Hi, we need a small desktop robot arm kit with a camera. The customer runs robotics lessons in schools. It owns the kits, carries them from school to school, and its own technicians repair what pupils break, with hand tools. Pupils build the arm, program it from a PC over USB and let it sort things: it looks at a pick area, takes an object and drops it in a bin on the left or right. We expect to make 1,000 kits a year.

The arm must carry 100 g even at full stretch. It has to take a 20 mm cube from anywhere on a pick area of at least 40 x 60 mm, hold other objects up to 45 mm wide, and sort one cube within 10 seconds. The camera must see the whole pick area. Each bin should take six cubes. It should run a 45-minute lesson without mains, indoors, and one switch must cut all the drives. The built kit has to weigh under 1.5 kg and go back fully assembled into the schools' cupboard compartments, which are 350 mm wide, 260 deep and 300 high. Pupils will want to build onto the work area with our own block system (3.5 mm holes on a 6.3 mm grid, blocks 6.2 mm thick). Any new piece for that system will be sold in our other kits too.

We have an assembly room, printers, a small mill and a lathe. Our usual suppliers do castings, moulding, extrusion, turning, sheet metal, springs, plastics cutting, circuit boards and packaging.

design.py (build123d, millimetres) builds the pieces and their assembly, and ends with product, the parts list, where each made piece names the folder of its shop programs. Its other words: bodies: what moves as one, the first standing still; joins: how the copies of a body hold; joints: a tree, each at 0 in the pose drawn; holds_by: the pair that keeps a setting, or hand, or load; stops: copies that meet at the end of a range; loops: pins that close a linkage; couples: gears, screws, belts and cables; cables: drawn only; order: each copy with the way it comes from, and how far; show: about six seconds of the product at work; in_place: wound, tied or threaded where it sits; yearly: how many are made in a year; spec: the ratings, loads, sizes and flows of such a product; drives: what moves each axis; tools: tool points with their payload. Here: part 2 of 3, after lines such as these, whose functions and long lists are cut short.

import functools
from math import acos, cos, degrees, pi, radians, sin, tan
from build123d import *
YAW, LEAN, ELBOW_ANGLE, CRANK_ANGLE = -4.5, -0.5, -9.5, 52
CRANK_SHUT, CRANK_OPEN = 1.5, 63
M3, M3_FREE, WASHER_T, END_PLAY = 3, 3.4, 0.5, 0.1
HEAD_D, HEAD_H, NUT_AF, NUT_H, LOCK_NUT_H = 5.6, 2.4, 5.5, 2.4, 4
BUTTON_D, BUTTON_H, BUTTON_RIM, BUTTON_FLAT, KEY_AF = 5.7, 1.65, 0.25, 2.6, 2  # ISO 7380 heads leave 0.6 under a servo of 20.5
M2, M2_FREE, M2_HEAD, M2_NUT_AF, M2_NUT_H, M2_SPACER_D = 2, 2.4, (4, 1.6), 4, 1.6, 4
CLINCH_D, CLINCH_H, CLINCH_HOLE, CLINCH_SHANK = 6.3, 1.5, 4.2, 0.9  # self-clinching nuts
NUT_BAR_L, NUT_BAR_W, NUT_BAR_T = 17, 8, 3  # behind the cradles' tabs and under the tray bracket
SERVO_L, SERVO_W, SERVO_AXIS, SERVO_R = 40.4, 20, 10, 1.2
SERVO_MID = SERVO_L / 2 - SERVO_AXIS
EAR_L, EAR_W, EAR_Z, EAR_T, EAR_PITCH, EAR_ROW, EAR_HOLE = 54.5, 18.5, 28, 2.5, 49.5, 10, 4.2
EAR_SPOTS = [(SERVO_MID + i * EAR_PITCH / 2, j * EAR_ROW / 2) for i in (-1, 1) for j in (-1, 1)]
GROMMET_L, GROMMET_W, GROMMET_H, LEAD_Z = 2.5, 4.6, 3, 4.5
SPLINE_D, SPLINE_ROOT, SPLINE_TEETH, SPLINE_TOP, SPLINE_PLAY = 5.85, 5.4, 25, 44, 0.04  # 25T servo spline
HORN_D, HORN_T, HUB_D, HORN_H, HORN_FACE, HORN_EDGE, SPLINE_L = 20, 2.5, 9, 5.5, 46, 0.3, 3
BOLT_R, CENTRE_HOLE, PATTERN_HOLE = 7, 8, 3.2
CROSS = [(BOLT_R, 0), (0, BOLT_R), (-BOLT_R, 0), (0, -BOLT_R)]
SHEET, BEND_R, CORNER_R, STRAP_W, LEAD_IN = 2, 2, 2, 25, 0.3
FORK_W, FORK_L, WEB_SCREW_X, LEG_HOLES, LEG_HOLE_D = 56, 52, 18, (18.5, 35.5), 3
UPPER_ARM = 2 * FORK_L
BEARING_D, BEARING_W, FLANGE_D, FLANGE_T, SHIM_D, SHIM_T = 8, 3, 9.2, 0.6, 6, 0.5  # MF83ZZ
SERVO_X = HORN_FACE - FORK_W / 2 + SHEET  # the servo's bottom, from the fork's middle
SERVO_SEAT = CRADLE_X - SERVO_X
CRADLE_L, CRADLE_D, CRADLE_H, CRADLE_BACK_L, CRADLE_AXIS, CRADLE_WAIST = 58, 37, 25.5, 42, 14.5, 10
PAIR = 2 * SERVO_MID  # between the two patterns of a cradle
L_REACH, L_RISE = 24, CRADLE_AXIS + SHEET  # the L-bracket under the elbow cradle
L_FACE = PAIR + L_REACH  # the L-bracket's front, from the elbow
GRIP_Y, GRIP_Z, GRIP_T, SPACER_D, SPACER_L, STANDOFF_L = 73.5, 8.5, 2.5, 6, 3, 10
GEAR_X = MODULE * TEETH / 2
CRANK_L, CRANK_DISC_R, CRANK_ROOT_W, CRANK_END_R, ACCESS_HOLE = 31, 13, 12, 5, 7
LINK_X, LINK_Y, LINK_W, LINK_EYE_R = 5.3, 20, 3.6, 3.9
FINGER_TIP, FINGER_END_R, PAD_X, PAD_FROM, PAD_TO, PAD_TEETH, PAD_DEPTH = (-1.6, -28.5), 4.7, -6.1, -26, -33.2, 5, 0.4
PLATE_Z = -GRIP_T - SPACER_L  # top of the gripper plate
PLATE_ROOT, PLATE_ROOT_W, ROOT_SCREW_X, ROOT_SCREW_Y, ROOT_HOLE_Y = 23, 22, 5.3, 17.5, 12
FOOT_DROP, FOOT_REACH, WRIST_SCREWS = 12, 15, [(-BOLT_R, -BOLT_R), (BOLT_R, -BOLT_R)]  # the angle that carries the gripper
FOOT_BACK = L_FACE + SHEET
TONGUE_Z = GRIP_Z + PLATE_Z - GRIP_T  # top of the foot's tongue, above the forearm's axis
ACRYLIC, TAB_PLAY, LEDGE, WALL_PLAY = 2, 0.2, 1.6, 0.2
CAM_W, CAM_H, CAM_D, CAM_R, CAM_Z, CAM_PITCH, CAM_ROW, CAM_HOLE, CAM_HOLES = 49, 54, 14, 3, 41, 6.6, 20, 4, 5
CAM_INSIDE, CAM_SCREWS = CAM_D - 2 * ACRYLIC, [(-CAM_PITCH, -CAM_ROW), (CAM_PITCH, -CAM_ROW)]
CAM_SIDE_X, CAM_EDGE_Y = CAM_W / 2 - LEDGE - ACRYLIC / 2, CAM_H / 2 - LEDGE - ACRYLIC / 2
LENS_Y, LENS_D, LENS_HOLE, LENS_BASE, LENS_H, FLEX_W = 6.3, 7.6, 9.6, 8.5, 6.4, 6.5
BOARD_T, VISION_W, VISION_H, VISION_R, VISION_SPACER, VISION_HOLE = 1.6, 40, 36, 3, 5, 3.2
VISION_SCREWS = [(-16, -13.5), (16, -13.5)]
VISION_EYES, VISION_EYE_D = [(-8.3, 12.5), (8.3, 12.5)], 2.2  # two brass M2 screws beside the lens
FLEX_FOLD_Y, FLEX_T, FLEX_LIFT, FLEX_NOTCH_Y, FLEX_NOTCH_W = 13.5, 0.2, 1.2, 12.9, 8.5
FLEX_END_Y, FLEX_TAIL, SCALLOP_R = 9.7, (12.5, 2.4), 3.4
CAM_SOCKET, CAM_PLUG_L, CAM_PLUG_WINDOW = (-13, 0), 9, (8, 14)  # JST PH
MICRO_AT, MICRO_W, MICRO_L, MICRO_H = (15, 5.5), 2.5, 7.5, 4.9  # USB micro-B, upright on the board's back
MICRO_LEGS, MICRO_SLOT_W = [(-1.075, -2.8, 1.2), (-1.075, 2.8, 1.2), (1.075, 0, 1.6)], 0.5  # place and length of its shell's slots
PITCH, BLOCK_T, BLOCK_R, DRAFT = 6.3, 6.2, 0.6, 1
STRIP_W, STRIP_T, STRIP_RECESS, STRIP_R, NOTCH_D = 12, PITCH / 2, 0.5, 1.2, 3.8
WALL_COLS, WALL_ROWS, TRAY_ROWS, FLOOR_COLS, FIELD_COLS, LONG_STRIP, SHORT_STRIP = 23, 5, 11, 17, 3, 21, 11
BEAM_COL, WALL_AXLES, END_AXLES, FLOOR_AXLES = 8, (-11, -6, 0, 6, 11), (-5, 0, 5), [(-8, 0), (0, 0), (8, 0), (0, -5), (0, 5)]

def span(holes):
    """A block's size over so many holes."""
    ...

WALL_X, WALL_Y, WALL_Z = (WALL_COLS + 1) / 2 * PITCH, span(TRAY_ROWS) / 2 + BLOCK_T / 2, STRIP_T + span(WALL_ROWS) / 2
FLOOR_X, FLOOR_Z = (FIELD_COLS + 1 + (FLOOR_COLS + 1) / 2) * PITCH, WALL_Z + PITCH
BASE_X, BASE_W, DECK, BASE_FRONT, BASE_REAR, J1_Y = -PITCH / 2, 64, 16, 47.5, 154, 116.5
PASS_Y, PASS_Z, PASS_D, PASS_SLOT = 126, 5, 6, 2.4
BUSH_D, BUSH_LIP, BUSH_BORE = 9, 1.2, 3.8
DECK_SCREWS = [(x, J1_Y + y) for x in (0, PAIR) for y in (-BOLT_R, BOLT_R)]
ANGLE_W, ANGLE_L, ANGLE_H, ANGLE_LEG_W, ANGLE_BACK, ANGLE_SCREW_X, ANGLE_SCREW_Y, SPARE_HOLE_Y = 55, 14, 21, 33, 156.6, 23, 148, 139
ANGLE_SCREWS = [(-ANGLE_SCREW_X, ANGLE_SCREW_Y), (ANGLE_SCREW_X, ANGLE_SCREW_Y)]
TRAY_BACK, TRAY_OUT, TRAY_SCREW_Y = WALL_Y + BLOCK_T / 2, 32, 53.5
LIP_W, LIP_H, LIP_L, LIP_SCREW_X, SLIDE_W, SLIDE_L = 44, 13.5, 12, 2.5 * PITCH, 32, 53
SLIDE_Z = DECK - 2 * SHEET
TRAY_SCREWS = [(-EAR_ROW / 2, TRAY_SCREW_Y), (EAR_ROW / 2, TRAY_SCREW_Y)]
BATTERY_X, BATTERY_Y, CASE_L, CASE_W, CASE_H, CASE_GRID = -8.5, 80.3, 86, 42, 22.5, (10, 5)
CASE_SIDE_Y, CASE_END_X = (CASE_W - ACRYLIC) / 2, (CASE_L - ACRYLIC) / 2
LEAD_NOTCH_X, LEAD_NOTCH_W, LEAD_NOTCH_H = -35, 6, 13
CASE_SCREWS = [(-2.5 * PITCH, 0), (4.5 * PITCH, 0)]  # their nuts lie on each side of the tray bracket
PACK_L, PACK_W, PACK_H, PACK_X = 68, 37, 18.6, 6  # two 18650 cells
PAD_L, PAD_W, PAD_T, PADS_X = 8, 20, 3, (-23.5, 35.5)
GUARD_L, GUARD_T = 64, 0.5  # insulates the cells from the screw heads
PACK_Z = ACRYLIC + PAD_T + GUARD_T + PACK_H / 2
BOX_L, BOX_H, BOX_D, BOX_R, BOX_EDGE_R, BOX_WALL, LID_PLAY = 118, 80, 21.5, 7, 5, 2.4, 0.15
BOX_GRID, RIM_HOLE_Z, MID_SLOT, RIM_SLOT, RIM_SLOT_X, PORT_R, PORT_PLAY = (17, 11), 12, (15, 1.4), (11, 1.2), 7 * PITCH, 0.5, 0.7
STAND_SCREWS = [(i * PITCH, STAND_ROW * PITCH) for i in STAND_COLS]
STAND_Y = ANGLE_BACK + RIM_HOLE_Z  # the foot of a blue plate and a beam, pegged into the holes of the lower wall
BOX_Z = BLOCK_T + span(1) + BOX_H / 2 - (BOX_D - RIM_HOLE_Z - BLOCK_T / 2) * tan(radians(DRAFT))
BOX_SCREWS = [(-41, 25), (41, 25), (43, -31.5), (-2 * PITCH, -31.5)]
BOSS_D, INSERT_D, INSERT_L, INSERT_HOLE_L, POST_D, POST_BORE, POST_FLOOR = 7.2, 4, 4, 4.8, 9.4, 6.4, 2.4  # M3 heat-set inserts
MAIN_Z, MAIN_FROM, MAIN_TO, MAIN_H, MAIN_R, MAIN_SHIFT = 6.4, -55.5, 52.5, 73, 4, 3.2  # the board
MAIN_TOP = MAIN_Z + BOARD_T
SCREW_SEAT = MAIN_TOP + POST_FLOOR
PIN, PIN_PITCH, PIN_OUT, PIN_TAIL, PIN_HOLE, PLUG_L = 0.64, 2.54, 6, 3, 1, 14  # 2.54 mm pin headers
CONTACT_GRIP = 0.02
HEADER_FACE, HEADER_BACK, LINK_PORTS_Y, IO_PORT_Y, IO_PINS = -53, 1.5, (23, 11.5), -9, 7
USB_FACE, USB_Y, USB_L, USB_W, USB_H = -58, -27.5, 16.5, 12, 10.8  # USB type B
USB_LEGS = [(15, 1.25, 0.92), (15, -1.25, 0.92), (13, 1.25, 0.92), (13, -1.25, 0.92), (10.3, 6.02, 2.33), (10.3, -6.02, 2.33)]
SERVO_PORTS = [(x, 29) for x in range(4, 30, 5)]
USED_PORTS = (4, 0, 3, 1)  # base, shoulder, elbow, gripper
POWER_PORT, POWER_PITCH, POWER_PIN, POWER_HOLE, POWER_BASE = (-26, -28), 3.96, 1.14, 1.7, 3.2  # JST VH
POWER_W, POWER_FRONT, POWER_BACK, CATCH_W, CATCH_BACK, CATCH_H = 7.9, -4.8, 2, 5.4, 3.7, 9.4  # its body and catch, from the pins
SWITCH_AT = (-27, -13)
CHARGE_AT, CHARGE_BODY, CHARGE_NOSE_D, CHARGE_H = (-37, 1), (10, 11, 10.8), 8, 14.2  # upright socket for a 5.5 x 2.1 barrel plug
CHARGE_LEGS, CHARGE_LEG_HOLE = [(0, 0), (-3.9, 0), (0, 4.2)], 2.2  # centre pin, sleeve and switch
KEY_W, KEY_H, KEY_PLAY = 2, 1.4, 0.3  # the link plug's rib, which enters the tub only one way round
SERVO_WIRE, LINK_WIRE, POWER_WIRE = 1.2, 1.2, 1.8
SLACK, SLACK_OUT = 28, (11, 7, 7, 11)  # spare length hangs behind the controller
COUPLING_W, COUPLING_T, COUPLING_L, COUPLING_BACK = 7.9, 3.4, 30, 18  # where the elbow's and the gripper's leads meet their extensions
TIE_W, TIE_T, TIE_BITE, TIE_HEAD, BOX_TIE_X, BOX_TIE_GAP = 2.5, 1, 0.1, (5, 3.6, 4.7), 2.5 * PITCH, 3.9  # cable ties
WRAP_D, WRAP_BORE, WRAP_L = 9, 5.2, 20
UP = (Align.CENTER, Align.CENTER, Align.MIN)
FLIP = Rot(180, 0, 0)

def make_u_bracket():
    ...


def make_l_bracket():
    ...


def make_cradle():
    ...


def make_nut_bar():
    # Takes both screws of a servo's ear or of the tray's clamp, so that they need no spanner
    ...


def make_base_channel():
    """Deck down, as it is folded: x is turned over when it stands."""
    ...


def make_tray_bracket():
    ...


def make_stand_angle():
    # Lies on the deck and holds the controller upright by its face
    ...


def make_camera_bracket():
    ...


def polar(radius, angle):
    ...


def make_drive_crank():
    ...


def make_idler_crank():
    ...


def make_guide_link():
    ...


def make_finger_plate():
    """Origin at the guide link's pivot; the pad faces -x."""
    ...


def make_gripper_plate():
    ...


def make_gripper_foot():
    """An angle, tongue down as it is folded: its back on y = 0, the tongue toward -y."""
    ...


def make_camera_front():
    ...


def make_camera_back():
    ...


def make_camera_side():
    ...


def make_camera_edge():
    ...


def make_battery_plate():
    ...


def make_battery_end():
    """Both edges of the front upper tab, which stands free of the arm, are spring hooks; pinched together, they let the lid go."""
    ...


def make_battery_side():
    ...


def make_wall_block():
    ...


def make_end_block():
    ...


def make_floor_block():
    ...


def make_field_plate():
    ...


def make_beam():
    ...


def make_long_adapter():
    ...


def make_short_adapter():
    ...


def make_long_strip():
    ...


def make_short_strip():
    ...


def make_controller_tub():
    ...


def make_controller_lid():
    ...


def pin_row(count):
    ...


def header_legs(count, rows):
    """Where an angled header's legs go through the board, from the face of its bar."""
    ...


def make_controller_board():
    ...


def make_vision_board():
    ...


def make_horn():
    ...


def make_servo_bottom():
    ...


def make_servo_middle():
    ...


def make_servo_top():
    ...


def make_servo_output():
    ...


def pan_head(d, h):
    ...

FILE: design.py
def button_head():
    with BuildPart() as head:
        with BuildSketch(Plane.XZ):
            with BuildLine():
                Polyline((BUTTON_FLAT / 2, BUTTON_H), (0, BUTTON_H), (0, 0), (BUTTON_D / 2, 0), (BUTTON_D / 2, BUTTON_RIM))
                RadiusArc((BUTTON_FLAT / 2, BUTTON_H), (BUTTON_D / 2, BUTTON_RIM), BUTTON_D / 2)
            make_face()
        revolve(axis=Axis.Z)
        with BuildSketch(Plane.XY.offset(BUTTON_H)):
            RegularPolygon(KEY_AF / 2, 6, major_radius=False)
        extrude(amount=-KEY_AF / 2, mode=Mode.SUBTRACT)
    return head.part


def headed(head, d, length):
    with BuildPart() as screw:
        with Locations((0, 0, -length)):
            Cylinder(d / 2, length, align=UP)
        chamfer(screw.edges().group_by(Axis.Z)[0], 0.12 * d)
        add(head)
    return screw.part


@functools.cache
def make_screw(length):
    return headed(pan_head(HEAD_D, HEAD_H), M3, length)


@functools.cache
def make_button_screw(length):
    return headed(button_head(), M3, length)


@functools.cache
def make_eye_screw(length):
    return headed(pan_head(*M2_HEAD), M2, length)


@functools.cache
def hexagon(height, insert=0, across=NUT_AF, d=M3):
    with BuildPart() as nut:
        Cylinder(0.58 * across, height, align=UP)
        chamfer(nut.edges().filter_by(GeomType.CIRCLE), 0.12 * d)
        with BuildSketch():
            RegularPolygon(across / 2, 6, major_radius=False)
        extrude(amount=height, mode=Mode.INTERSECT)
        if insert:
            with Locations((0, 0, height)):
                Cone(2.6, 2.2, insert, align=UP)
        Hole(d / 2)
    return nut.part


HEXAGON_STANDOFF_M = 3  # thread, major diameter
HEXAGON_STANDOFF_L = STANDOFF_L  # length
HEXAGON_STANDOFF_AF = 5.5  # width across flats
HEXAGON_STANDOFF_DEPTH = 5.0  # thread depth from each end; half of L where it runs right through


def make_hexagon_standoff_standoff():
    up = (Align.CENTER, Align.CENTER, Align.MIN)
    with BuildPart() as standoff:
        Cylinder(0.59 * HEXAGON_STANDOFF_AF, HEXAGON_STANDOFF_L, align=up)
        chamfer(standoff.edges().filter_by(GeomType.CIRCLE), 0.08 * HEXAGON_STANDOFF_AF)  # turned ends, which cut the hexagon's corners
        with BuildSketch():
            RegularPolygon(HEXAGON_STANDOFF_AF / 2, 6, major_radius=False, rotation=30)
        extrude(amount=HEXAGON_STANDOFF_L, mode=Mode.INTERSECT)
        with Locations((0, 0, 0), (0, 0, HEXAGON_STANDOFF_L - HEXAGON_STANDOFF_DEPTH)):
            Cylinder(HEXAGON_STANDOFF_M / 2, HEXAGON_STANDOFF_DEPTH, align=up, mode=Mode.SUBTRACT)  # threads, at their major diameter
    return standoff.part


def ring(outside, bore, height):
    with BuildPart() as part:
        Cylinder(outside / 2, height, align=UP)
        Hole(bore / 2)
    return part.part


def make_clinch_nut():
    with BuildPart() as nut:
        Cylinder(CLINCH_D / 2, CLINCH_H, align=UP)
        with Locations((0, 0, -CLINCH_SHANK)):
            Cylinder(CLINCH_HOLE / 2, CLINCH_SHANK, align=UP)
        Hole(M3 / 2)
    return nut.part


def make_insert():
    with BuildPart() as insert:
        with Locations((0, 0, -INSERT_L)):
            Cylinder(INSERT_D / 2, INSERT_L, align=UP)
        Hole(M3 / 2)
    return insert.part


def make_bearing_outer():
    with BuildPart() as outer:
        Cylinder(FLANGE_D / 2, FLANGE_T, align=UP)
        with Locations((0, 0, FLANGE_T - BEARING_W)):
            Cylinder(BEARING_D / 2, BEARING_W, align=UP)
        Hole(2.3)
        with Locations((0, 0, FLANGE_T), (0, 0, FLANGE_T - BEARING_W)):  # the shields lie below the faces
            Cylinder(3.3, 0.6, mode=Mode.SUBTRACT)
    return outer.part


def make_bearing_inner():
    with BuildPart() as inner:
        with Locations((0, 0, FLANGE_T - BEARING_W)):
            Cylinder(2.25, BEARING_W, align=UP)
        Hole(M3 / 2)
    return inner.part


# Bought: battery, lens, plugs and sockets

def make_battery_pack():
    with BuildPart() as pack:
        with BuildSketch(Plane.YZ):
            RectangleRounded(PACK_W, PACK_H, PACK_H / 2 - 1)
        extrude(amount=PACK_L / 2, both=True)
        fillet(pack.edges().group_by(Axis.X)[0] + pack.edges().group_by(Axis.X)[-1], 2)
    return pack.part


def make_battery_pad():
    with BuildPart() as pad:
        Box(PAD_L, PAD_W, PAD_T, align=UP)
    return pad.part


def make_cell_guard():
    with BuildPart() as guard:
        Box(GUARD_L, PAD_W, GUARD_T, align=UP)
    return guard.part


def make_lens_module():
    with BuildPart() as module:
        Box(LENS_BASE, LENS_BASE, 2.6, align=UP)
        Cylinder(LENS_D / 2, LENS_H, align=UP)
        chamfer(module.edges().group_by(Axis.Z)[-1], 0.5)
        with Locations((0, 0, LENS_H - 0.6)):
            Cone(1, 1.9, 0.6, align=UP, mode=Mode.SUBTRACT)
    return module.part


def make_lens_flex():
    # Folds through the board's notch to the socket on its back, where the tail is drawn only as far as the mouth
    fold, end, back = FLEX_FOLD_Y - LENS_Y, FLEX_END_Y - LENS_Y, -BOARD_T - FLEX_LIFT
    with BuildPart() as flex:
        with BuildSketch(Plane.YZ):
            with BuildLine():
                FilletPolyline((LENS_BASE / 2, FLEX_LIFT), (fold, FLEX_LIFT), (fold, back), (end, back), radius=1)
            trace(line_width=FLEX_T)
        extrude(amount=FLEX_W / 2, both=True)
        with Locations((0, end, back)):
            Box(*FLEX_TAIL, FLEX_T, align=(Align.CENTER, Align.MIN, Align.CENTER))
    return flex.part


def make_servo_port():
    with BuildPart() as port:
        Box(PIN_PITCH, 3 * PIN_PITCH, PIN_PITCH, align=UP)
        with Locations(*[(0, y, -PIN_TAIL) for y in pin_row(3)]):
            Box(PIN, PIN, PIN_TAIL + PIN_PITCH + PIN_OUT, align=UP)
    return port.part


def angled_header(count, rows):
    """Its bar's face lies on x = 0 and its pins point to -x."""
    with BuildPart() as header:
        Box(PIN_PITCH, count * PIN_PITCH, rows * PIN_PITCH, align=(Align.MIN, Align.CENTER, Align.MIN))
        for x, y in header_legs(count, rows):
            high = x - HEADER_BACK - PIN_PITCH / 2
            with Locations((x + PIN / 2, y, high + PIN / 2)):
                Box(PIN, PIN, high + PIN_TAIL, align=(Align.MAX, Align.CENTER, Align.MAX))
                Box(x + PIN / 2 + PIN_OUT, PIN, PIN, align=(Align.MAX, Align.CENTER, Align.MAX))
    return header.part


def crimp_plug(count):
    """A housing of crimp sockets. A servo's has no key: turned round, it keeps its middle pin on 6 V and does no harm."""
    with BuildPart() as plug:
        Box(PIN_PITCH, count * PIN_PITCH, PLUG_L, align=UP)
        chamfer(plug.edges().filter_by(Axis.Z).group_by(Axis.X)[-1], 0.5)
        with Locations(*[(0, y) for y in pin_row(count)]):
            Box(PIN - CONTACT_GRIP, PIN - CONTACT_GRIP, PIN_OUT + 1, align=UP, mode=Mode.SUBTRACT)
    return plug.part


def make_link_plug():
    housing = crimp_plug(4)
    with BuildPart() as plug:
        add(housing)
        with Locations((PIN_PITCH / 2, 0)):
            Box(KEY_H, KEY_W, PLUG_L, align=(Align.MIN, Align.CENTER, Align.MIN))
    return plug.part


def make_usb_socket():
    with BuildPart() as socket:
        Box(USB_L, USB_W, USB_H, align=(Align.MIN, Align.CENTER, Align.MIN))
        with BuildSketch(Plane.YZ) as mouth:
            with Locations((0, USB_H / 2)):
                Rectangle(8.45, 7.8)
                chamfer(mouth.vertices().group_by(Axis.Y)[-1], 1.4)
                Rectangle(5.6, 3.2, mode=Mode.SUBTRACT)
        extrude(amount=9, mode=Mode.SUBTRACT)
        for x, y, d in USB_LEGS:
            with Locations((x, y, 0.5 - PIN_TAIL)):
                Cylinder(0.4 * d, PIN_TAIL, align=UP)
    return socket.part


def make_power_socket():
    """With the catch toward +y, ground is the pin at -x."""
    with BuildPart() as socket:
        with Locations((0, POWER_BACK)):
            Box(POWER_W, POWER_BACK - POWER_FRONT, POWER_BASE, align=(Align.CENTER, Align.MAX, Align.MIN))
            Box(CATCH_W, CATCH_BACK - POWER_BACK, CATCH_H, align=(Align.CENTER, Align.MIN, Align.MIN))
        with Locations((-POWER_PITCH / 2, 0, -PIN_TAIL), (POWER_PITCH / 2, 0, -PIN_TAIL)):
            Box(POWER_PIN, POWER_PIN, PIN_TAIL + 10.9, align=UP)
    return socket.part


def make_power_plug():
    back, over = POWER_BACK - END_PLAY, CATCH_H - POWER_BASE + 1
    with BuildPart() as plug:
        with Locations((0, back)):
            Box(POWER_W, back - POWER_FRONT, PLUG_L, align=(Align.CENTER, Align.MAX, Align.MIN))
        with Locations((0, back, over)):  # the latch and its hinge, which reach over the socket's catch
            Box(CATCH_W, CATCH_BACK - back + 1, 1, align=(Align.CENTER, Align.MIN, Align.MIN))
        with Locations((0, CATCH_BACK + END_PLAY, PLUG_L)):
            Box(CATCH_W, 1, PLUG_L - over / 2, align=(Align.CENTER, Align.MIN, Align.MAX))
        with GridLocations(POWER_PITCH, 0, 2, 1):
            Box(POWER_PIN - CONTACT_GRIP, POWER_PIN - CONTACT_GRIP, 8.5, align=UP, mode=Mode.SUBTRACT)
    return plug.part


def make_charge_socket():
    with BuildPart() as socket:
        Box(*CHARGE_BODY, align=UP)
        Cylinder(CHARGE_NOSE_D / 2, CHARGE_H, align=UP)
        with BuildSketch(Plane.XY.offset(CHARGE_H)):
            Circle(3)
            Circle(1, mode=Mode.SUBTRACT)
        extrude(amount=-9, mode=Mode.SUBTRACT)
        with Locations(*[(x, y, -PIN_TAIL) for x, y in CHARGE_LEGS]):
            Box(1.8, 0.4, PIN_TAIL, align=UP)
    return socket.part


def make_power_switch():
    with BuildPart() as switch:
        Box(8.2, 5.2, 9.6, align=UP)
        Cylinder(2.5, 16.5, align=UP)
        with Locations(Pos(0, 0, 14) * Rot(0, 12, 0)):
            Cone(1, 1.3, 10, align=UP)
        with Locations(*[(x, 0, -PIN_TAIL) for x in pin_row(3)]):
            Box(PIN, PIN, PIN_TAIL, align=UP)
    return switch.part


def make_camera_socket():
    with BuildPart() as socket:
        Box(4.6, 10, 5.8, align=UP)
        with Locations((0, 0, 1.4)):
            Box(3.4, 8.8, 5, align=UP, mode=Mode.SUBTRACT)
    return socket.part


def make_camera_plug():
    with BuildPart() as plug:
        with Locations((0, 0, 1.4)):
            Box(3.4 + CONTACT_GRIP, 8.8, CAM_PLUG_L - 1.4, align=UP)
        with Locations((0, 0, CAM_PLUG_L - 1)):
            Box(4.4, 9.8, 1, align=UP)
    return plug.part


def make_micro_socket():
    """Its mouth opens toward -z."""
    with BuildPart() as socket:
        with BuildSketch() as shell:
            Rectangle(MICRO_W, MICRO_L)
            chamfer(shell.vertices().group_by(Axis.X)[0], 0.6)
        extrude(amount=-MICRO_H)
        with BuildSketch(Plane.XY.offset(-MICRO_H)) as mouth:
            Rectangle(1.85, 6.9)
            chamfer(mouth.vertices().group_by(Axis.X)[0], 0.6)
            Rectangle(0.6, 5, mode=Mode.SUBTRACT)
        extrude(amount=3.5, mode=Mode.SUBTRACT)
        for x, y, length in MICRO_LEGS:
            with Locations((x, y)):
                Box(MICRO_SLOT_W / 2, length - MICRO_SLOT_W, BOARD_T, align=UP)
    return socket.part


# Bought: what holds the leads

def make_lead_coupling():
    # The servo's plug, latched in the socket of its extension
    with BuildPart() as coupling:
        with BuildSketch():
            RectangleRounded(COUPLING_W, COUPLING_T, 0.4)
        extrude(amount=COUPLING_L)
    return coupling.part


def cable_tie(*half):
    """Through two holes of a wall whose face lies on y = 0, and drawn tight over what lies between them; half: the corners inside its right side."""
    with BuildPart() as tie:
        with BuildSketch():
            with BuildSketch(mode=Mode.PRIVATE) as held:
                Polygon(*half, *[(-x, y) for x, y in reversed(half)], align=None)
            offset(held.sketch, TIE_T)
            add(held.sketch, mode=Mode.SUBTRACT)
        extrude(amount=TIE_W / 2, both=True)
        with Locations((half[1][0] + TIE_T, half[1][1] + TIE_T / 2)):
            Box(*TIE_HEAD, align=(Align.MAX, Align.MIN, Align.CENTER))
    return tie.part


def make_controller_tie():
    return cable_tie((BOX_TIE_GAP / 2, -BOX_WALL), (BOX_TIE_GAP / 2, len(USED_PORTS) * SERVO_WIRE))


def make_arm_tie():
    """It bites on both couplings, and rises over the camera's lead, which lies on them."""
    side, top, lead_edge = COUPLING_W - TIE_BITE, COUPLING_T - TIE_BITE, 2 * LINK_WIRE
    return cable_tie((side, -SHEET), (side, top), (lead_edge + LINK_WIRE, top), (lead_edge, COUPLING_T + LINK_WIRE))


def make_grommet():
    with BuildPart() as grommet:
        Cylinder(BUSH_D / 2, SHEET + 2 * BUSH_LIP)
        fillet(grommet.edges().filter_by(GeomType.CIRCLE), BUSH_LIP / 2)
        with BuildSketch():
            Circle(BUSH_D / 2)
            Circle(PASS_D / 2, mode=Mode.SUBTRACT)
        extrude(amount=SHEET / 2, both=True, mode=Mode.SUBTRACT)
        Hole(BUSH_BORE / 2)
    return grommet.part


def make_lead_wrap():
    with BuildPart() as wrap:
        Cylinder(WRAP_D / 2, WRAP_L, align=UP)
        fillet(wrap.edges().filter_by(GeomType.CIRCLE), 0.8)
        Hole(WRAP_BORE / 2)
    return wrap.part


# Where everything sits

def frame(origin, x_dir, z_dir):
    return Plane(origin, x_dir=x_dir, z_dir=z_dir).location


def under(seats, grip):
    """The nuts' places for screws at these seats."""
    return [seat * Pos(0, 0, -grip) * FLIP for seat in seats]


def spots(place, points, z=0):
    return [place * Pos(x, y, z) for x, y in points]


BASE = Pos(BASE_X, 0, DECK)
TURRET = BASE * Pos(0, J1_Y, SERVO_SEAT + HORN_FACE) * Rot(0, 0, YAW)
SHOULDER = TURRET * Pos(0, -PAIR, CRADLE_AXIS)
UPPER = SHOULDER * Rot(LEAN, 0, 0)
ELBOW = UPPER * Pos(0, 0, UPPER_ARM)
FOREARM = ELBOW * Rot(ELBOW_ANGLE, 0, 0)
GRIPPER = FOREARM * Pos(0, -GRIP_Y, GRIP_Z)
CAMERA = FOREARM * Pos(0, -FOOT_BACK, CAM_Z) * Rot(90, 0, 0)
VISION = CAMERA * Pos(0, 0, ACRYLIC + VISION_SPACER)
BATTERY = Pos(BATTERY_X, BATTERY_Y, DECK)
BOX = frame((BASE_X, ANGLE_BACK, BOX_Z), (-1, 0, 0), (0, 1, 0))
MAIN = BOX * Pos(0, 0, MAIN_TOP)

SIDES = (-1, 1)  # left, right
FINGER_Z = PLATE_Z - END_PLAY  # between a finger's two plates
UPPER_LINK_Z, LOWER_LINK_Z = END_PLAY - GRIP_T, FINGER_Z - 2 * GRIP_T - WASHER_T
CRANKS = [GRIPPER * Pos(s * GEAR_X, 0, z) * Rot(0, 0, s * CRANK_ANGLE - 90) for s, z in zip(SIDES, (-GRIP_T, UPPER_LINK_Z))]
LINKS = [GRIPPER * Pos(s * LINK_X, -LINK_Y) * Rot(0, 0, s * CRANK_ANGLE - 90) for s in SIDES]
SWING_X, SWING_Y = polar(CRANK_L, CRANK_ANGLE - 90)
FINGERS = [GRIPPER * Pos(s * (LINK_X + SWING_X), SWING_Y - LINK_Y, FINGER_Z) * Rot(0, 90 - 90 * s, 0) for s in SIDES]
ROOT_PIVOTS, LINK_PIVOTS = LINKS, [link * Pos(CRANK_L, 0) for link in LINKS]
CRANK_PIVOTS = [GRIPPER * Pos(s * (GEAR_X + SWING_X), SWING_Y) for s in SIDES]
IDLER_PIVOT = GRIPPER * Pos(GEAR_X, 0)
TIP_SEATS = [GRIPPER * Pos(s * (LINK_X + SWING_X + FINGER_TIP[0]), SWING_Y - LINK_Y + FINGER_TIP[1], FINGER_Z + GRIP_T) for s in SIDES]
PIVOT_SEATS = [pivot * Pos(0, 0, END_PLAY) for pivot in ROOT_PIVOTS + LINK_PIVOTS] + [place * Pos(CRANK_L, 0, GRIP_T) for place in CRANKS] + [CRANKS[1] * Pos(0, 0, GRIP_T)]
PIVOT_NUTS = under(ROOT_PIVOTS, -LOWER_LINK_Z) + under(LINK_PIVOTS, END_PLAY - LOWER_LINK_Z) + under(CRANK_PIVOTS, GRIP_T - FINGER_Z) + under([IDLER_PIVOT], GRIP_T - PLATE_Z)
PIVOT_WASHERS = [pivot * Pos(0, 0, z) for pivots, z in ((ROOT_PIVOTS, PLATE_Z - GRIP_T - WASHER_T), (LINK_PIVOTS, LOWER_LINK_Z + GRIP_T), (LINK_PIVOTS + CRANK_PIVOTS, FINGER_Z + GRIP_T))
                 for pivot in pivots]

BACKWARD, FORWARD = frame((SERVO_X, 0, 0), (0, 1, 0), (-1, 0, 0)), frame((SERVO_X, 0, 0), (0, -1, 0), (-1, 0, 0))
SERVOS = [BASE * Pos(0, J1_Y, SERVO_SEAT), SHOULDER * BACKWARD, FOREARM * FORWARD, GRIPPER * Pos(-GEAR_X, 0, -GRIP_T - HORN_FACE) * Rot(0, 0, 180)]
OUTPUTS = [TURRET * Pos(0, 0, -HORN_FACE), UPPER * BACKWARD, ELBOW * FORWARD, CRANKS[0] * Pos(0, 0, -HORN_FACE)]
HORNS = [output * Pos(0, 0, HORN_FACE) for output in OUTPUTS]
CRADLES = [servo * frame((SERVO_MID, -s * CRADLE_AXIS, -SERVO_SEAT), (-s, 0, 0), (0, s, 0)) for servo, s in zip(SERVOS, (1, -1, 1))]
BEARINGS = [place * Pos(FORK_W / 2, 0) * Rot(0, 90, 0) for place in (SHOULDER, FOREARM)]
BEARING_SEATS = [place * Pos(0, 0, FLANGE_T) for place in BEARINGS]
WEB = UPPER * Pos(0, 0, FORK_L)
L_PLACE = FOREARM * Pos(0, -L_FACE, -L_RISE)
WRIST = FOREARM * Pos(0, -L_FACE, 0) * Rot(90, 0, 0)

HORN_SEATS = [seat for horn in HORNS[:3] for seat in spots(horn, CROSS, SHEET)]
CRANK_SEATS = spots(HORNS[3], CROSS[::2], GRIP_T)
EAR_SEATS = [seat for servo in SERVOS[:3] for seat in spots(servo, EAR_SPOTS, EAR_Z + EAR_T)]
NUT_BARS = [servo * Pos(SERVO_MID + s * EAR_PITCH / 2, 0, EAR_Z - SHEET - NUT_BAR_T) for servo in SERVOS[:3] for s in SIDES]
STANDOFFS = spots(SERVOS[3], EAR_SPOTS, EAR_Z + EAR_T)
STANDOFF_SEATS = [p * Pos(0, 0, STANDOFF_L + GRIP_T) for p in STANDOFFS] + under(STANDOFFS, EAR_T)
DECK_SEATS = spots(BASE, DECK_SCREWS, SHEET)
ANGLE_SEATS = spots(BASE, ANGLE_SCREWS, SHEET)
STAND_INSERTS = [place * FLIP for place in spots(BOX, STAND_SCREWS)]
CASE_SEATS = spots(BATTERY, CASE_SCREWS, ACRYLIC)
WALL_SEATS = [Pos(BASE_X + s * LIP_SCREW_X, TRAY_BACK - BLOCK_T, WALL_Z) * Rot(90, 0, 0) for s in SIDES]
TRAY_SEATS = spots(BASE, TRAY_SCREWS)
TRAY_CLAMP = Pos(BASE_X, TRAY_SCREW_Y, SLIDE_Z - NUT_BAR_T) * Rot(0, 0, 90)
WEB_SEATS = spots(WEB * FLIP, [(s * WEB_SCREW_X, 0) for s in SIDES], SHEET)
L_SEATS = spots(L_PLACE * Pos(0, L_REACH), CROSS, 2 * SHEET)
WRIST_SEATS, TOP_SEATS = spots(WRIST, WRIST_SCREWS, 2 * SHEET), spots(WRIST, CROSS[1:2], SHEET)

ROOT_SEATS = spots(GRIPPER, [(s * ROOT_SCREW_X, ROOT_SCREW_Y) for s in SIDES], PLATE_Z)
CAMERA_SEATS = spots(CAMERA, CAM_SCREWS, CAM_D)
VISION_SEATS = [seat * FLIP for seat in spots(CAMERA, VISION_SCREWS)]
EYE_SEATS = spots(VISION, VISION_EYES, BOARD_T)
LID_SEATS = spots(BOX, BOX_SCREWS, SCREW_SEAT)

SERVO_PLUGS = spots(MAIN, [SERVO_PORTS[k] for k in USED_PORTS], PIN_PITCH)
LINK_PLUG = MAIN * Pos(HEADER_FACE, LINK_PORTS_Y[0], PIN_PITCH / 2) * Rot(0, -90, 0)
POWER_PLUG = MAIN * Pos(*POWER_PORT, POWER_BASE)
CAM_PLUG = VISION * Pos(*CAM_SOCKET) * FLIP
BOX_TIE = BOX * Pos(BOX_TIE_X, BOX_H / 2 - (BOX_D - RIM_HOLE_Z) * tan(radians(DRAFT)), RIM_HOLE_Z)
ARM_TIE = UPPER * frame((-FORK_W / 2, 0, UPPER_ARM - sum(LEG_HOLES) / 2), (0, 0, 1), (0, -1, 0))
COUPLINGS = [ARM_TIE * Pos(-s * COUPLING_W / 2, COUPLING_T / 2, -COUPLING_BACK) for s in SIDES]  # elbow, gripper
GROMMETS = [Pos(BASE_X - s * (BASE_W - SHEET) / 2, PASS_Y, PASS_Z) * Rot(0, -90, 0) for s in SIDES]  # right, left
WRAPS = [UPPER * Pos(23, 23, 47), frame((-48, 131, 21), (1, 0, 0), (0, -1, 0.45))]  # round the camera's lead and the battery's
ALONG_Y, UPRIGHT = Rot(0, 0, -90), Rot(90, 0, 0)
ON_EDGE = frame((0, 0, 0), (0, 1, 0), (1, 0, 0))
STRIP_TOP_Z, FIELD_X = 2 * WALL_Z - STRIP_T / 2, (FIELD_COLS + 1) / 2 * PITCH
SHORT_STRIP_X = (LONG_STRIP + SHORT_STRIP + 2) / 2 * PITCH

if __name__ == "__main__":
    wall_block, end_block, floor_block, field_plate, beam = make_wall_block(), make_end_block(), make_floor_block(), make_field_plate(), make_beam()
    long_adapter, short_adapter, long_strip, short_strip = make_long_adapter(), make_short_adapter(), make_long_strip(), make_short_strip()
    cradle, u_bracket, horn, guide_link, finger_plate = make_cradle(), make_u_bracket(), make_horn(), make_guide_link(), make_finger_plate()
    servo_bottom, servo_middle, servo_top, servo_output = make_servo_bottom(), make_servo_middle(), make_servo_top(), make_servo_output()
    battery_plate, battery_end, battery_side, battery_pad = make_battery_plate(), make_battery_end(), make_battery_side(), make_battery_pad()
    camera_side, camera_edge, bearing_outer, bearing_inner = make_camera_side(), make_camera_edge(), make_bearing_outer(), make_bearing_inner()
    nut, lock_nut, standoff = hexagon(NUT_H), hexagon(NUT_H, LOCK_NUT_H - NUT_H), make_hexagon_standoff_standoff()
    washer, shim = ring(7, PATTERN_HOLE, WASHER_T), ring(SHIM_D, M3, SHIM_T)
    spacer, board_spacer, case_spacer = (ring(SPACER_D, PATTERN_HOLE, length) for length in (SPACER_L, VISION_SPACER, CAM_INSIDE))
    nut_bar, clinch_nut, coupling, grommet, lead_wrap = make_nut_bar(), make_clinch_nut(), make_lead_coupling(), make_grommet(), make_lead_wrap()
    eye_spacer, eye_nut = ring(M2_SPACER_D, VISION_EYE_D, VISION_SPACER), hexagon(M2_NUT_H, across=M2_NUT_AF, d=M2)
    servo_port, servo_plug, link_port, insert = make_servo_port(), crimp_plug(3), angled_header(4, 1), make_insert()
    assembly = Compound(children=[
        BASE * Rot(0, 180, 0) * make_base_channel(),  # Base channel-1
        Pos(BASE_X, TRAY_BACK, SLIDE_Z) * make_tray_bracket(),  # Tray bracket-1
        BASE * Pos(0, ANGLE_BACK) * Rot(0, 0, 180) * make_stand_angle(),  # Stand angle-1
        CRADLES[0] * cradle,  # Base cradle-1
        *[place * cradle for place in CRADLES[1:]],  # Cradle
        *[place * nut_bar for place in NUT_BARS + [TRAY_CLAMP]],  # Nut bar
        *[place * u_bracket for place in (WEB * FLIP, WEB)],  # U bracket
        L_PLACE * make_l_bracket(),  # L bracket-1
        WRIST * make_camera_bracket(),  # Camera bracket-1
        *[place * servo_bottom for place in SERVOS],  # Servo bottom
        *[place * servo_middle for place in SERVOS],  # Servo middle
        *[place * servo_top for place in SERVOS],  # Servo top
        *[place * servo_output for place in OUTPUTS],  # Servo output
        *[place * horn for place in HORNS],  # Horn
        *[place * bearing_outer for place in BEARINGS],  # Bearing outer
        *[place * bearing_inner for place in BEARINGS],  # Bearing inner
        *[place * Pos(0, 0, -BEARING_W - SHIM_T) * shim for place in BEARING_SEATS],  # Shim
        FOREARM * Pos(0, -FOOT_BACK, TONGUE_Z) * Rot(0, 180, 0) * make_gripper_foot(),  # Gripper foot-1
        GRIPPER * Pos(0, 0, PLATE_Z - GRIP_T) * make_gripper_plate(),  # Gripper plate-1
        CRANKS[0] * make_drive_crank(),  # Drive crank-1
        CRANKS[1] * make_idler_crank(),  # Idler crank-1
        *[place * Pos(0, 0, z) * guide_link for z in (UPPER_LINK_Z, LOWER_LINK_Z) for place in LINKS],  # Guide link
        *[place * Pos(0, 0, (s * level - 1) * GRIP_T / 2) * finger_plate for level in (1, -1) for place, s in zip(FINGERS, SIDES)],  # Finger plate
        *[place * standoff for place in STANDOFFS],  # Standoff
        *[place * Pos(0, 0, PLATE_Z) * spacer for place in ROOT_PIVOTS + [IDLER_PIVOT]],  # Spacer
        *[place * washer for place in PIVOT_WASHERS],  # Washer
        CAMERA * make_camera_back(),  # Camera back-1
        CAMERA * Pos(0, 0, CAM_D - ACRYLIC) * make_camera_front(),  # Camera front-1
        *[CAMERA * Pos(s * CAM_SIDE_X - ACRYLIC / 2, 0, CAM_D / 2) * ON_EDGE * camera_side for s in SIDES],  # Camera side
        *[CAMERA * Pos(0, s * CAM_EDGE_Y + ACRYLIC / 2, CAM_D / 2) * UPRIGHT * camera_edge for s in SIDES],  # Camera edge
        *[place * board_spacer for place in spots(CAMERA, VISION_SCREWS, ACRYLIC)],  # Board spacer
        *[place * eye_spacer for place in spots(CAMERA, VISION_EYES, ACRYLIC)],  # Eye spacer
        *[place * case_spacer for place in spots(CAMERA, CAM_SCREWS, ACRYLIC)],  # Case spacer
        VISION * make_vision_board(),  # Vision board-1
        VISION * Pos(0, LENS_Y, BOARD_T) * make_lens_module(),  # Lens module-1
        VISION * Pos(0, LENS_Y, BOARD_T) * make_lens_flex(),  # Lens flex-1
        CAM_PLUG * make_camera_socket(),  # Camera socket-1
        CAM_PLUG * make_camera_plug(),  # Camera plug-1
        VISION * Pos(*MICRO_AT) * make_micro_socket(),  # Micro socket-1
        *[BATTERY * Pos(0, 0, z) * battery_plate for z in (0, ACRYLIC + CASE_H)],  # Battery plate
        *[BATTERY * Pos(s * CASE_END_X - ACRYLIC / 2, 0, ACRYLIC + CASE_H / 2) * ON_EDGE * battery_end for s in SIDES],  # Battery end
        *[BATTERY * Pos(0, s * CASE_SIDE_Y + ACRYLIC / 2, ACRYLIC + CASE_H / 2) * UPRIGHT * battery_side for s in SIDES],  # Battery side
        *[BATTERY * Pos(x, 0, ACRYLIC) * battery_pad for x in PADS_X],  # Battery pad
        BATTERY * Pos(PACK_X, 0, ACRYLIC + PAD_T) * make_cell_guard(),  # Cell guard-1
        BATTERY * Pos(PACK_X, 0, PACK_Z) * make_battery_pack(),  # Battery pack-1
        Pos(BASE_X, STAND_Y, BLOCK_T / 2) * FLIP * field_plate,  # Field plate-3
        Pos(BASE_X, STAND_Y, BLOCK_T + span(1) / 2) * UPRIGHT * beam,  # Stand beam-1
        BOX * make_controller_tub(),  # Controller tub-1
        BOX * make_controller_lid(),  # Controller lid-1
        BOX * Pos(0, 0, MAIN_Z) * make_controller_board(),  # Controller board-1
        *[place * servo_port for place in spots(MAIN, SERVO_PORTS)],  # Servo port
        *[MAIN * Pos(HEADER_FACE, y) * link_port for y in LINK_PORTS_Y],  # Link port
        MAIN * Pos(HEADER_FACE, IO_PORT_Y) * angled_header(IO_PINS, 2),  # Sensor port-1
        MAIN * Pos(USB_FACE, USB_Y) * make_usb_socket(),  # USB socket-1
        MAIN * Pos(*POWER_PORT) * make_power_socket(),  # Power socket-1
        MAIN * Pos(*SWITCH_AT) * make_power_switch(),  # Power switch-1
        MAIN * Pos(*CHARGE_AT) * make_charge_socket(),  # Charge socket-1
        *[place * servo_plug for place in SERVO_PLUGS],  # Servo plug
        LINK_PLUG * make_link_plug(),  # Link plug-1
        POWER_PLUG * make_power_plug(),  # Power plug-1
        *[place * coupling for place in COUPLINGS],  # Lead coupling
        BOX_TIE * make_controller_tie(),  # Controller tie-1
        ARM_TIE * make_arm_tie(),  # Arm tie-1
        *[place * grommet for place in GROMMETS],  # Grommet
        *[place * lead_wrap for place in WRAPS],  # Lead wrap
        *[Pos(s * WALL_X, y, WALL_Z) * UPRIGHT * wall_block for y in (-WALL_Y, WALL_Y) for s in SIDES],  # Wall block
        *[Pos(0, y, WALL_Z) * Rot(0, 90, 0) * short_adapter for y in (-WALL_Y, WALL_Y)],  # Short adapter
        *[Pos(s * WALL_COLS * PITCH, 0, WALL_Z) * ON_EDGE * end_block for s in SIDES],  # End block
        *[Pos(s * FLOOR_X, 0, FLOOR_Z) * floor_block for s in SIDES],  # Floor block
        Pos(-FIELD_X, 0, FLOOR_Z) * ALONG_Y * field_plate,  # Field plate-1
        Pos(FIELD_X, 0, FLOOR_Z) * ALONG_Y * field_plate,  # Field plate-2
        *[Pos(k * 2 * FIELD_X, 0, FLOOR_Z) * ON_EDGE * long_adapter for k in (-1, 0, 1)],  # Long adapter
        *[Pos(s * BEAM_COL * PITCH, 0, FLOOR_Z + PITCH) * Rot(0, 0, -90 * s) * beam for s in SIDES],  # Beam
        *[Pos(x, y, z) * long_strip for z in (STRIP_TOP_Z, STRIP_T / 2) for x, y in ((0, -WALL_Y), (-WALL_X, WALL_Y), (WALL_X, WALL_Y))],  # Long strip
        *[Pos(s * x, -WALL_Y, z) * short_strip for x, z in ((SHORT_STRIP_X, STRIP_TOP_Z), (SHORT_STRIP_X + PITCH, STRIP_T / 2)) for s in SIDES],  # Short strip
        *[seat * make_screw(6) for seat in HORNS],  # Spline screw
        *[seat * make_button_screw(5) for seat in HORN_SEATS],  # Horn screw
        *[seat * make_screw(5) for seat in CRANK_SEATS],  # Crank screw
        *[seat * make_screw(8) for seat in EAR_SEATS],  # Ear screw
        *[seat * make_screw(8) for seat in BEARING_SEATS],  # Bearing screw
        *[place * clinch_nut for place in under(BEARING_SEATS, BEARING_W + SHIM_T + SHEET)],  # Bearing nut
        *[seat * make_button_screw(8) for seat in DECK_SEATS + CASE_SEATS + WEB_SEATS + L_SEATS],  # Bracket screw
        *[place * nut for place in under(DECK_SEATS + CASE_SEATS + WEB_SEATS + L_SEATS, 2 * SHEET)],  # Bracket nut
        *[seat * make_screw(6) for seat in [place * Pos(0, 0, SHEET) for place in STAND_INSERTS] + ANGLE_SEATS],  # Stand screw
        *[place * clinch_nut for place in under(ANGLE_SEATS, 2 * SHEET)],  # Deck nut
        *[seat * make_screw(12) for seat in WALL_SEATS],  # Wall screw
        *[place * nut for place in under(WALL_SEATS, BLOCK_T + SHEET)],  # Wall nut
        *[seat * make_screw(8) for seat in TRAY_SEATS],  # Tray screw
        *[seat * make_screw(8) for seat in WRIST_SEATS],  # Wrist screw
        *[place * clinch_nut for place in under(WRIST_SEATS, 3 * SHEET)],  # Wrist nut
        *[seat * make_screw(8) for seat in TOP_SEATS + ROOT_SEATS],  # Foot screw
        *[place * nut for place in under(TOP_SEATS, 2 * SHEET) + under(ROOT_SEATS, GRIP_T + SHEET)],  # Foot nut
        *[seat * make_screw(6) for seat in STANDOFF_SEATS],  # Standoff screw
        *[seat * make_screw(16) for seat in PIVOT_SEATS],  # Pivot screw
        *[place * lock_nut for place in PIVOT_NUTS],  # Pivot nut
        *[seat * make_screw(8) for seat in TIP_SEATS],  # Tip screw
        *[place * nut for place in under(TIP_SEATS, 2 * GRIP_T)],  # Tip nut
        *[seat * make_screw(20) for seat in CAMERA_SEATS],  # Camera screw
        *[place * nut for place in under(CAMERA_SEATS, CAM_D + SHEET)],  # Camera nut
        *[seat * make_screw(16) for seat in VISION_SEATS],  # Board screw
        *[place * nut for place in under(VISION_SEATS, ACRYLIC + VISION_SPACER + BOARD_T)],  # Board nut
        *[seat * make_eye_screw(12) for seat in EYE_SEATS],  # Eye screw
        *[place * eye_nut for place in under(EYE_SEATS, BOARD_T + VISION_SPACER + ACRYLIC)],  # Eye nut
        *[place * insert for place in spots(BOX, BOX_SCREWS, MAIN_Z) + STAND_INSERTS],  # Insert
        *[seat * make_screw(8) for seat in LID_SEATS],  # Lid screw
    ])


# The product

def copies(name, *which):
    return [f"{name}-{k}" for k in which]


def run(name, first, last):
    return copies(name, *range(first, last + 1))


def point(place, x=0, y=0, z=0):
    return [round(v, 3) for v in (place * Pos(x, y, z)).position]


def way(place, x=0, y=0, z=0):
    return [round(v, 5) for v in (place * Pos(x, y, z)).position - place.position]


WORLD = Location()


def put(names, place=WORLD, towards=(0, 0, 1), travel=25):
    return {"put": names if isinstance(names, list) else [names], "from": way(place, *towards), "travel": travel}


def bolt(kind, first, seats, nut_way=(0, 0, -1)):
    """The screws at these seats, then their nuts."""
    last = first + len(seats) - 1
    return [put(run(f"{kind} screw", first, last), seats[0]), put(run(f"{kind} nut", first, last), seats[0], nut_way, 6)]


def servo_case(k):
    return [f"Servo {part}-{k}" for part in ("bottom", "middle", "top")]


def servo_in_cradle(k, side):
    """The servo slides in from the cradle's open side, the nut bars go behind its tabs, and the horn goes on the centred spline."""
    servo = SERVOS[k - 1]
    return [put(servo_case(k) + [f"Servo output-{k}"], servo, (0, side, 0), 30), put(run("Nut bar", 2 * k - 1, 2 * k), servo, (0, side, 0), 25),
            put(run("Ear screw", 4 * k - 3, 4 * k), servo), put(f"Horn-{k}", servo, travel=8)]


def cradle_with_nut(k):
    return {"group": f"cradle {k}", "steps": [{"put": [f"Cradle-{k}"]}, put(f"Bearing nut-{k}", BEARING_SEATS[k - 1], BELOW, 5)]}


def fork_screws(k):
    """The fork has gone on with 0.9 to spare. One leg is screwed to the horn; bearing and shim ride on their screw, and go in through the other leg's seat."""
    seat = BEARING_SEATS[k - 1]
    return [put(run("Horn screw", 4 * k + 1, 4 * k + 4) + [f"Spline screw-{k + 1}"], HORNS[k], travel=10),
            {"group": f"bearing {k}", "steps": [{"put": [f"Bearing screw-{k}"]}, put([f"Bearing outer-{k}", f"Bearing inner-{k}"], seat, BELOW, 10), put(f"Shim-{k}", seat, BELOW, 6)]},
            put(f"@bearing {k}", seat, travel=12)]


def made(folder, material, finish, **more):
    return {"folder": folder, "material": material, "finish": finish, **more}


def bought(name, material, finish, grams, **more):
    return {"bought": name, "material": material, "finish": finish, "grams": grams, **more}


def tapped(x, y, top, depth):
    return {"male": False, "d": M3, "pitch": 0.5, "from": [x, y, top], "to": [x, y, top - depth]}


def hinge(name, on, moves, place, axis, limits=None):
    return {"name": name, "type": "hinge", "on": on, "moves": moves, "at": point(place), "axis": way(place, *axis), **({"range": limits} if limits else {})}


ALLOY, ANODISED, BLACK_STEEL = "aluminium 5052-H32", "#1d1d1f anodised aluminium", "blackened steel"
BLACK, RED, YELLOW, BLUE, GREY, ORANGE = "#161616 plastic", "#b42a22 plastic", "#f2b212 plastic", "#1aa3d2 plastic", "#5c5e60 plastic", "#f8620c plastic"
SERVO = "hobby servo TD-8120MG, digital, metal gears, 180 deg, 4.8 to 7.2 V, 2 N m, 2 A stalled"
BEARING, LENS = "flanged ball bearing MF83ZZ 3 x 8 x 3", "camera module OV2640 with 120 deg wide-angle lens and 24-way flex, 3.3 V 0.15 W"
TIE = "cable tie 2.5 x 100, nylon, 80 N"
PORTS = run("Servo port", 1, 6) + ["Link port-1", "Link port-2", "Sensor port-1", "USB socket-1", "Power socket-1", "Power switch-1", "Charge socket-1"]
X_AXIS, Y_AXIS, Z_AXIS, BELOW = (1, 0, 0), (0, 1, 0), (0, 0, 1), (0, 0, -1)
CRANK_RANGE = [CRANK_SHUT - CRANK_ANGLE, CRANK_OPEN - CRANK_ANGLE]
RATING = {"rated": 0.9, "peak": 1.95, "speed": 390, "brake": False}  # at 6 V


def lead(colours, d, *stations):
    """Cores side by side, which start along the first frame's y. A station: body, frame, point, heading and, where the lead is held flat, the way across it."""
    cores = [{"d": d, "finish": f"{colour} plastic", "through": []} for colour in colours]
    across, before = Vector(way(stations[0][1], y=1)), None
    for body, place, at, heading, *flat in stations:
        ahead = Vector(way(place, *heading)).normalized()
        if before is not None:
            across -= (before + ahead) * (across.dot(ahead) / (1 + before.dot(ahead)))
        if flat:
            held = Vector(way(place, *flat[0]))
            across = held if held.dot(across) >= 0 else -held
        for k, core in enumerate(cores):
            core["through"].append([body, point(Pos(across * d * (k - (len(cores) - 1) / 2)) * place, *at), way(WORLD, *ahead)])
        before = ahead
    return cores


def along(body, place, *stations):
    return [(body, place, *station) for station in stations]


def servo_lead(*stations):
    return lead(("#e8801e", "#c8281e", "#5a3018"), SERVO_WIRE, *stations)


def from_controller(k):
    """Out of its plug, through a hanging loop of spare length, and under the tie on the controller's top, where the four leads lie one on another."""
    out, level = SLACK_OUT[k], (k + 0.5) * SERVO_WIRE
    aside = (SERVO_PORTS[USED_PORTS[k]][0] + 12 - BOX_TIE_X) / 2
    return [*along("base", SERVO_PLUGS[k] * Pos(0, 0, PLUG_L), ((0, 0, 0), Z_AXIS), ((0, -out, out), (0, -1, 0)), ((0, 6 - SLACK, out), (0, -1, 0)), ((6, -SLACK, out), X_AXIS),
                   ((12, 6 - SLACK, out), Y_AXIS), ((12, -4, out), Y_AXIS)),
            *along("base", BOX_TIE, ((aside, level + 1, 15), (-aside / 12, 0.3, -1)), ((0, level, TIE_W), BELOW, X_AXIS), ((0, level, -TIE_W), BELOW, X_AXIS))]


def into_servo(k, body):
    return (body, SERVOS[k], (-SERVO_AXIS - GROMMET_L, 0, LEAD_Z), X_AXIS)


def extension(k):
    """An arch behind the arm, long enough for the base's and the shoulder's whole range, ends in the lead's coupling."""
    step = 4 * (k - 2)
    return servo_lead(*from_controller(k), *along("base", WORLD, ((-23, 153, 114 - step), (-0.6, 0, 1)), ((-48, 168, 122 - step), (-1, 0.3, 0.1)), ((-76 - step, 160, 134), (-0.3, -1, 0.6)),
                                                  ((-56 - step, 140, 152 - step), (1, -0.3, 0.5)), ((-37, 130, 162 - 2 * step), (0.6, -1, 0.1))),
                      ("upper arm", COUPLINGS[k - 2], (0, 0, 0), Z_AXIS, X_AXIS))


def from_coupling(k):
    return ("upper arm", COUPLINGS[k - 2] * Rot(0, 0, 90), (0, 0, COUPLING_L), Z_AXIS)


CABLES = [
    *servo_lead(*from_controller(0), *along("base", WORLD, ((-27, 159, 98), (-1, -0.1, 0)), ((-44, 152, 90), (-0.2, -0.3, -1)), ((-37, 144, 50), (0.1, -0.4, -1)),
                                            ((-32, 124, 27), (0.4, -1, -0.3))), into_servo(0, "base")),
    *servo_lead(*from_controller(1), ("base", WORLD, (-14, 149, 112), (0.3, -0.5, 1)),
                *along("turret", TURRET, ((4, 22, 60), (0.4, -1, -0.3)), ((10, 8, 36), (0, -0.8, -1)), ((10, -11, 28), (-0.3, -1, -0.1)), ((4, -33, 27), (-0.2, -1, -0.2)),
                       ((4, -42, 19), (0.3, -0.2, -1)), ((12, -41, 13), (1, 0.7, 0))), into_servo(1, "turret")),
    *extension(2),
    *servo_lead(from_coupling(2), *along("upper arm", UPPER, ((-33, -20, 90), (-0.3, 0, 1)), ((-36, -2, 102), (0, 1, 0.2))),
                *along("forearm", FOREARM, ((-27, 22, 0), (1, 0.6, 0)), ((5, 23, 1), (1, -0.1, 0))), into_servo(2, "forearm")),
    *extension(3),
    # The gripper's lead hangs in a loop behind its servo, long enough for the elbow's whole range
    *servo_lead(from_coupling(3), ("upper arm", UPPER, (-43, -23, 69), (-1, 0, 0.1)),
                *along("forearm", FOREARM, ((-56, -51, -33), (0.9, -0.6, -0.6)), ((-12, -56, -19), (1, -0.3, -0.6)), ((4, -62, -28), (0.6, -1, -0.5)),
                       ((4.5, -71, -33), (-0.5, -0.8, -0.5))), into_servo(3, "forearm")),
    *lead(("#e0c020", "#f0f0f0", "#c8281e", "#141414"), LINK_WIRE, ("base", LINK_PLUG, (0, 0, PLUG_L), Z_AXIS),
          *along("base", WORLD, ((71, 159.5, 77), (0, -1, -0.3)), ((58, 152.5, 76), (-1, -0.1, 0.15)), ((38, 151, 85), (-1, -0.1, 0.8)), ((23, 147, 104), (-0.5, -0.3, 1))),
          *along("upper arm", UPPER, ((19, 43, 45), (-0.2, -0.4, 1)), ((14, 35, 68), (-0.1, -0.3, 1)), ((17, 28, 77), (0.6, -1, 0))),
          *along("upper arm", WRAPS[0], ((0, 0, WRAP_L), BELOW), ((0, 0, 0), BELOW)),
          *along("upper arm", UPPER, ((12, 28, 39), (-1, 0.3, 0)), ((-12, 33, 54), (-1, 0.1, 0.6)), ((-33, 31, 68), (-0.6, -0.6, 0.6))),
          *along("upper arm", ARM_TIE * Pos(0, COUPLING_T + LINK_WIRE / 2), ((0, 0, -COUPLING_BACK), Z_AXIS, X_AXIS), ((0, 0, TIE_W), Z_AXIS, X_AXIS)),
          *along("forearm", FOREARM, ((-42, -16, -14), (-0.3, -0.4, 1)), ((-38, -26, 16), (0.4, -0.1, 1)), ((-22, -29, 38), (1, -0.3, 0.5))),
          ("forearm", CAM_PLUG, (0, 0, CAM_PLUG_L), BELOW)),
    *lead(("#c8281e", "#141414"), POWER_WIRE, ("base", POWER_PLUG * Rot(0, 0, 90), (0, 0, PLUG_L), Z_AXIS),
          *along("base", WORLD, ((30, 190, 19), (0.8, 0, -1)), ((38, 174, 11), (0, -1, 0)), ((38, 150, 11), (0, -1, -0.1)), ((37.5, 134, 7), (-0.1, -1, -0.3))),
          *[("base", grommet, (0, 0, z), Z_AXIS, X_AXIS) for grommet in GROMMETS for z in (-SHEET, SHEET)],
          *along("base", WORLD, ((-45, 135, 4), (-0.2, 1, 0)), ((-48, 143, 12), (-0.2, 0, 1))), *along("base", WRAPS[1], ((0, 0, 0), Z_AXIS), ((0, 0, WRAP_L), Z_AXIS)),
          *along("base", BATTERY, ((LEAD_NOTCH_X, CASE_SIDE_Y, ACRYLIC + CASE_H - LEAD_NOTCH_H + LEAD_NOTCH_W / 2), (0, -1, 0)), ((-37, 3, 14), (0, -1, 0)),
                 ((PACK_X - PACK_L / 2, -7, PACK_Z), X_AXIS))),
]

product = {
    "name": "Desktop sorting arm with camera",
    "yearly": 1000,
    "pieces": {
        "Base channel": made("base_channel", ALLOY, ANODISED),
        "Tray bracket": made("tray_bracket", ALLOY, ANODISED),
        "Stand angle": made("stand_angle", ALLOY, ANODISED),
        # Steel, as its two tabs carry the whole arm: 2.2 N m with the shoulder stalled, or 200 MPa
        "Base cradle": made("base_cradle", "structural steel S355", "#1d1d1f paint"),
        "Cradle": made("cradle", ALLOY, ANODISED),
        "Nut bar": made("nut_bar", "mild steel S235", BLACK_STEEL, threads=[tapped(0, s * EAR_ROW / 2, NUT_BAR_T, NUT_BAR_T) for s in SIDES]),
        "U bracket": made("u_bracket", ALLOY, ANODISED),
        "L bracket": made("l_bracket", ALLOY, ANODISED),
        "Camera bracket": made("camera_bracket", ALLOY, ANODISED),
        "Gripper foot": made("gripper_foot", ALLOY, ANODISED),
        "Gripper plate": made("gripper_plate", ALLOY, ANODISED),
        "Drive crank": made("drive_crank", ALLOY, ANODISED),
        "Idler crank": made("idler_crank", ALLOY, ANODISED),
        "Guide link": made("guide_link", ALLOY, ANODISED),
        "Finger plate": made("finger_plate", ALLOY, ANODISED),
        "Camera back": made("camera_back", "acrylic", "clear"),
        "Camera front": made("camera_front", "acrylic", "clear"),
        "Camera side": made("camera_side", "acrylic", "clear"),
        "Camera edge": made("camera_edge", "acrylic", "clear"),
        "Battery plate": made("battery_plate", "acrylic", "clear"),
        "Battery end": made("battery_end", "acrylic", "clear"),
        "Battery side": made("battery_side", "acrylic", "clear"),
        "Vision board": made("vision_board", "FR4", BLACK),
        "Controller board": made("controller_board", "FR4", BLACK),
        "Controller tub": made("controller_tub", "ABS", ORANGE),
        "Controller lid": made("controller_lid", "ABS", ORANGE),
        "Wall block": made("wall_block", "ABS", BLACK),
        "End block": made("end_block", "ABS", BLACK),
        "Floor block": made("floor_block", "ABS", BLACK),
        "Field plate": made("field_plate", "ABS", BLUE),
        "Beam": made("beam", "ABS", YELLOW),
        "Stand beam": made("beam", "ABS", BLUE),
        "Long adapter": made("long_adapter", "ABS", GREY),
        "Short adapter": made("short_adapter", "ABS", GREY),
        "Long strip": made("long_strip", "ABS", RED),
        "Short strip": made("short_strip", "ABS", RED),
        # A servo weighs 65 g: the middle case holds its motor, potentiometer and driver, the top cover its four gear stages and two ball bearings
        "Servo bottom": bought(SERVO, "PA6-GF30", BLACK, 6),
        "Servo middle": bought(SERVO, "aluminium", "#b8321f anodised aluminium", 36),
        "Servo top": bought(SERVO, "PA6-GF30", BLACK, 21.8),
        "Servo output": bought(SERVO, "brass", "brass", 1.2, threads=[tapped(0, 0, SPLINE_TOP, 6)]),
        "Horn": bought("servo disc horn 25T, aluminium, 20 across, hub 9, 4 x M3 on 14", "aluminium", "aluminium", 2.2, threads=[tapped(x, y, 0, HORN_T) for x, y in CROSS]),
        "Bearing outer": bought(BEARING, "steel", "steel", 0.5),
        "Bearing inner": bought(BEARING, "steel", "steel", 0.2),
        "Shim": bought("shim ring 3 x 6 x 0.5, steel, DIN 988", "steel", "steel", 0.1),
        "Standoff": bought("hexagon standoff M3 x 10, female-female, 5.5 across flats, brass", "brass", "#1d1d1f paint", 1.76, threads=[tapped(0, 0, 0, -STANDOFF_L / 2), tapped(0, 0, STANDOFF_L, STANDOFF_L / 2)]),
        "Spacer": bought("aluminium round spacer M3 x 3, plain, outside 6", "aluminium", "aluminium", 0.16),

        "Board spacer": bought("round spacer M3 x 5, bore 3.2, outside 6, nylon", "pa6", "natural white nylon", 0.12),
        "Eye spacer": bought("round spacer M2 x 5, bore 2.2, outside 4, nylon", "pa6", "natural white nylon", 0.05),
        "Case spacer": bought("round spacer M3 x 10, bore 3.2, outside 6, clear polycarbonate", "PC", "clear", 0.24),
        "Washer": {"bought": "NYLON M3", "finish": BLACK},
        "Lens module": bought(LENS, "PC", BLACK, 0.5),
        "Lens flex": bought(LENS, "polyimide", "#c87818 plastic", 0.015),
        # The pack stays plugged in and is charged through the controller; its own board balances the cells and reads the thermistor
        "Battery pack": bought("lithium-ion pack 2S 18650, 7.4 V 2.6 Ah 10 A, with protection board and thermistor, in shrink film", "steel", "#1c2fa0 plastic", 98),
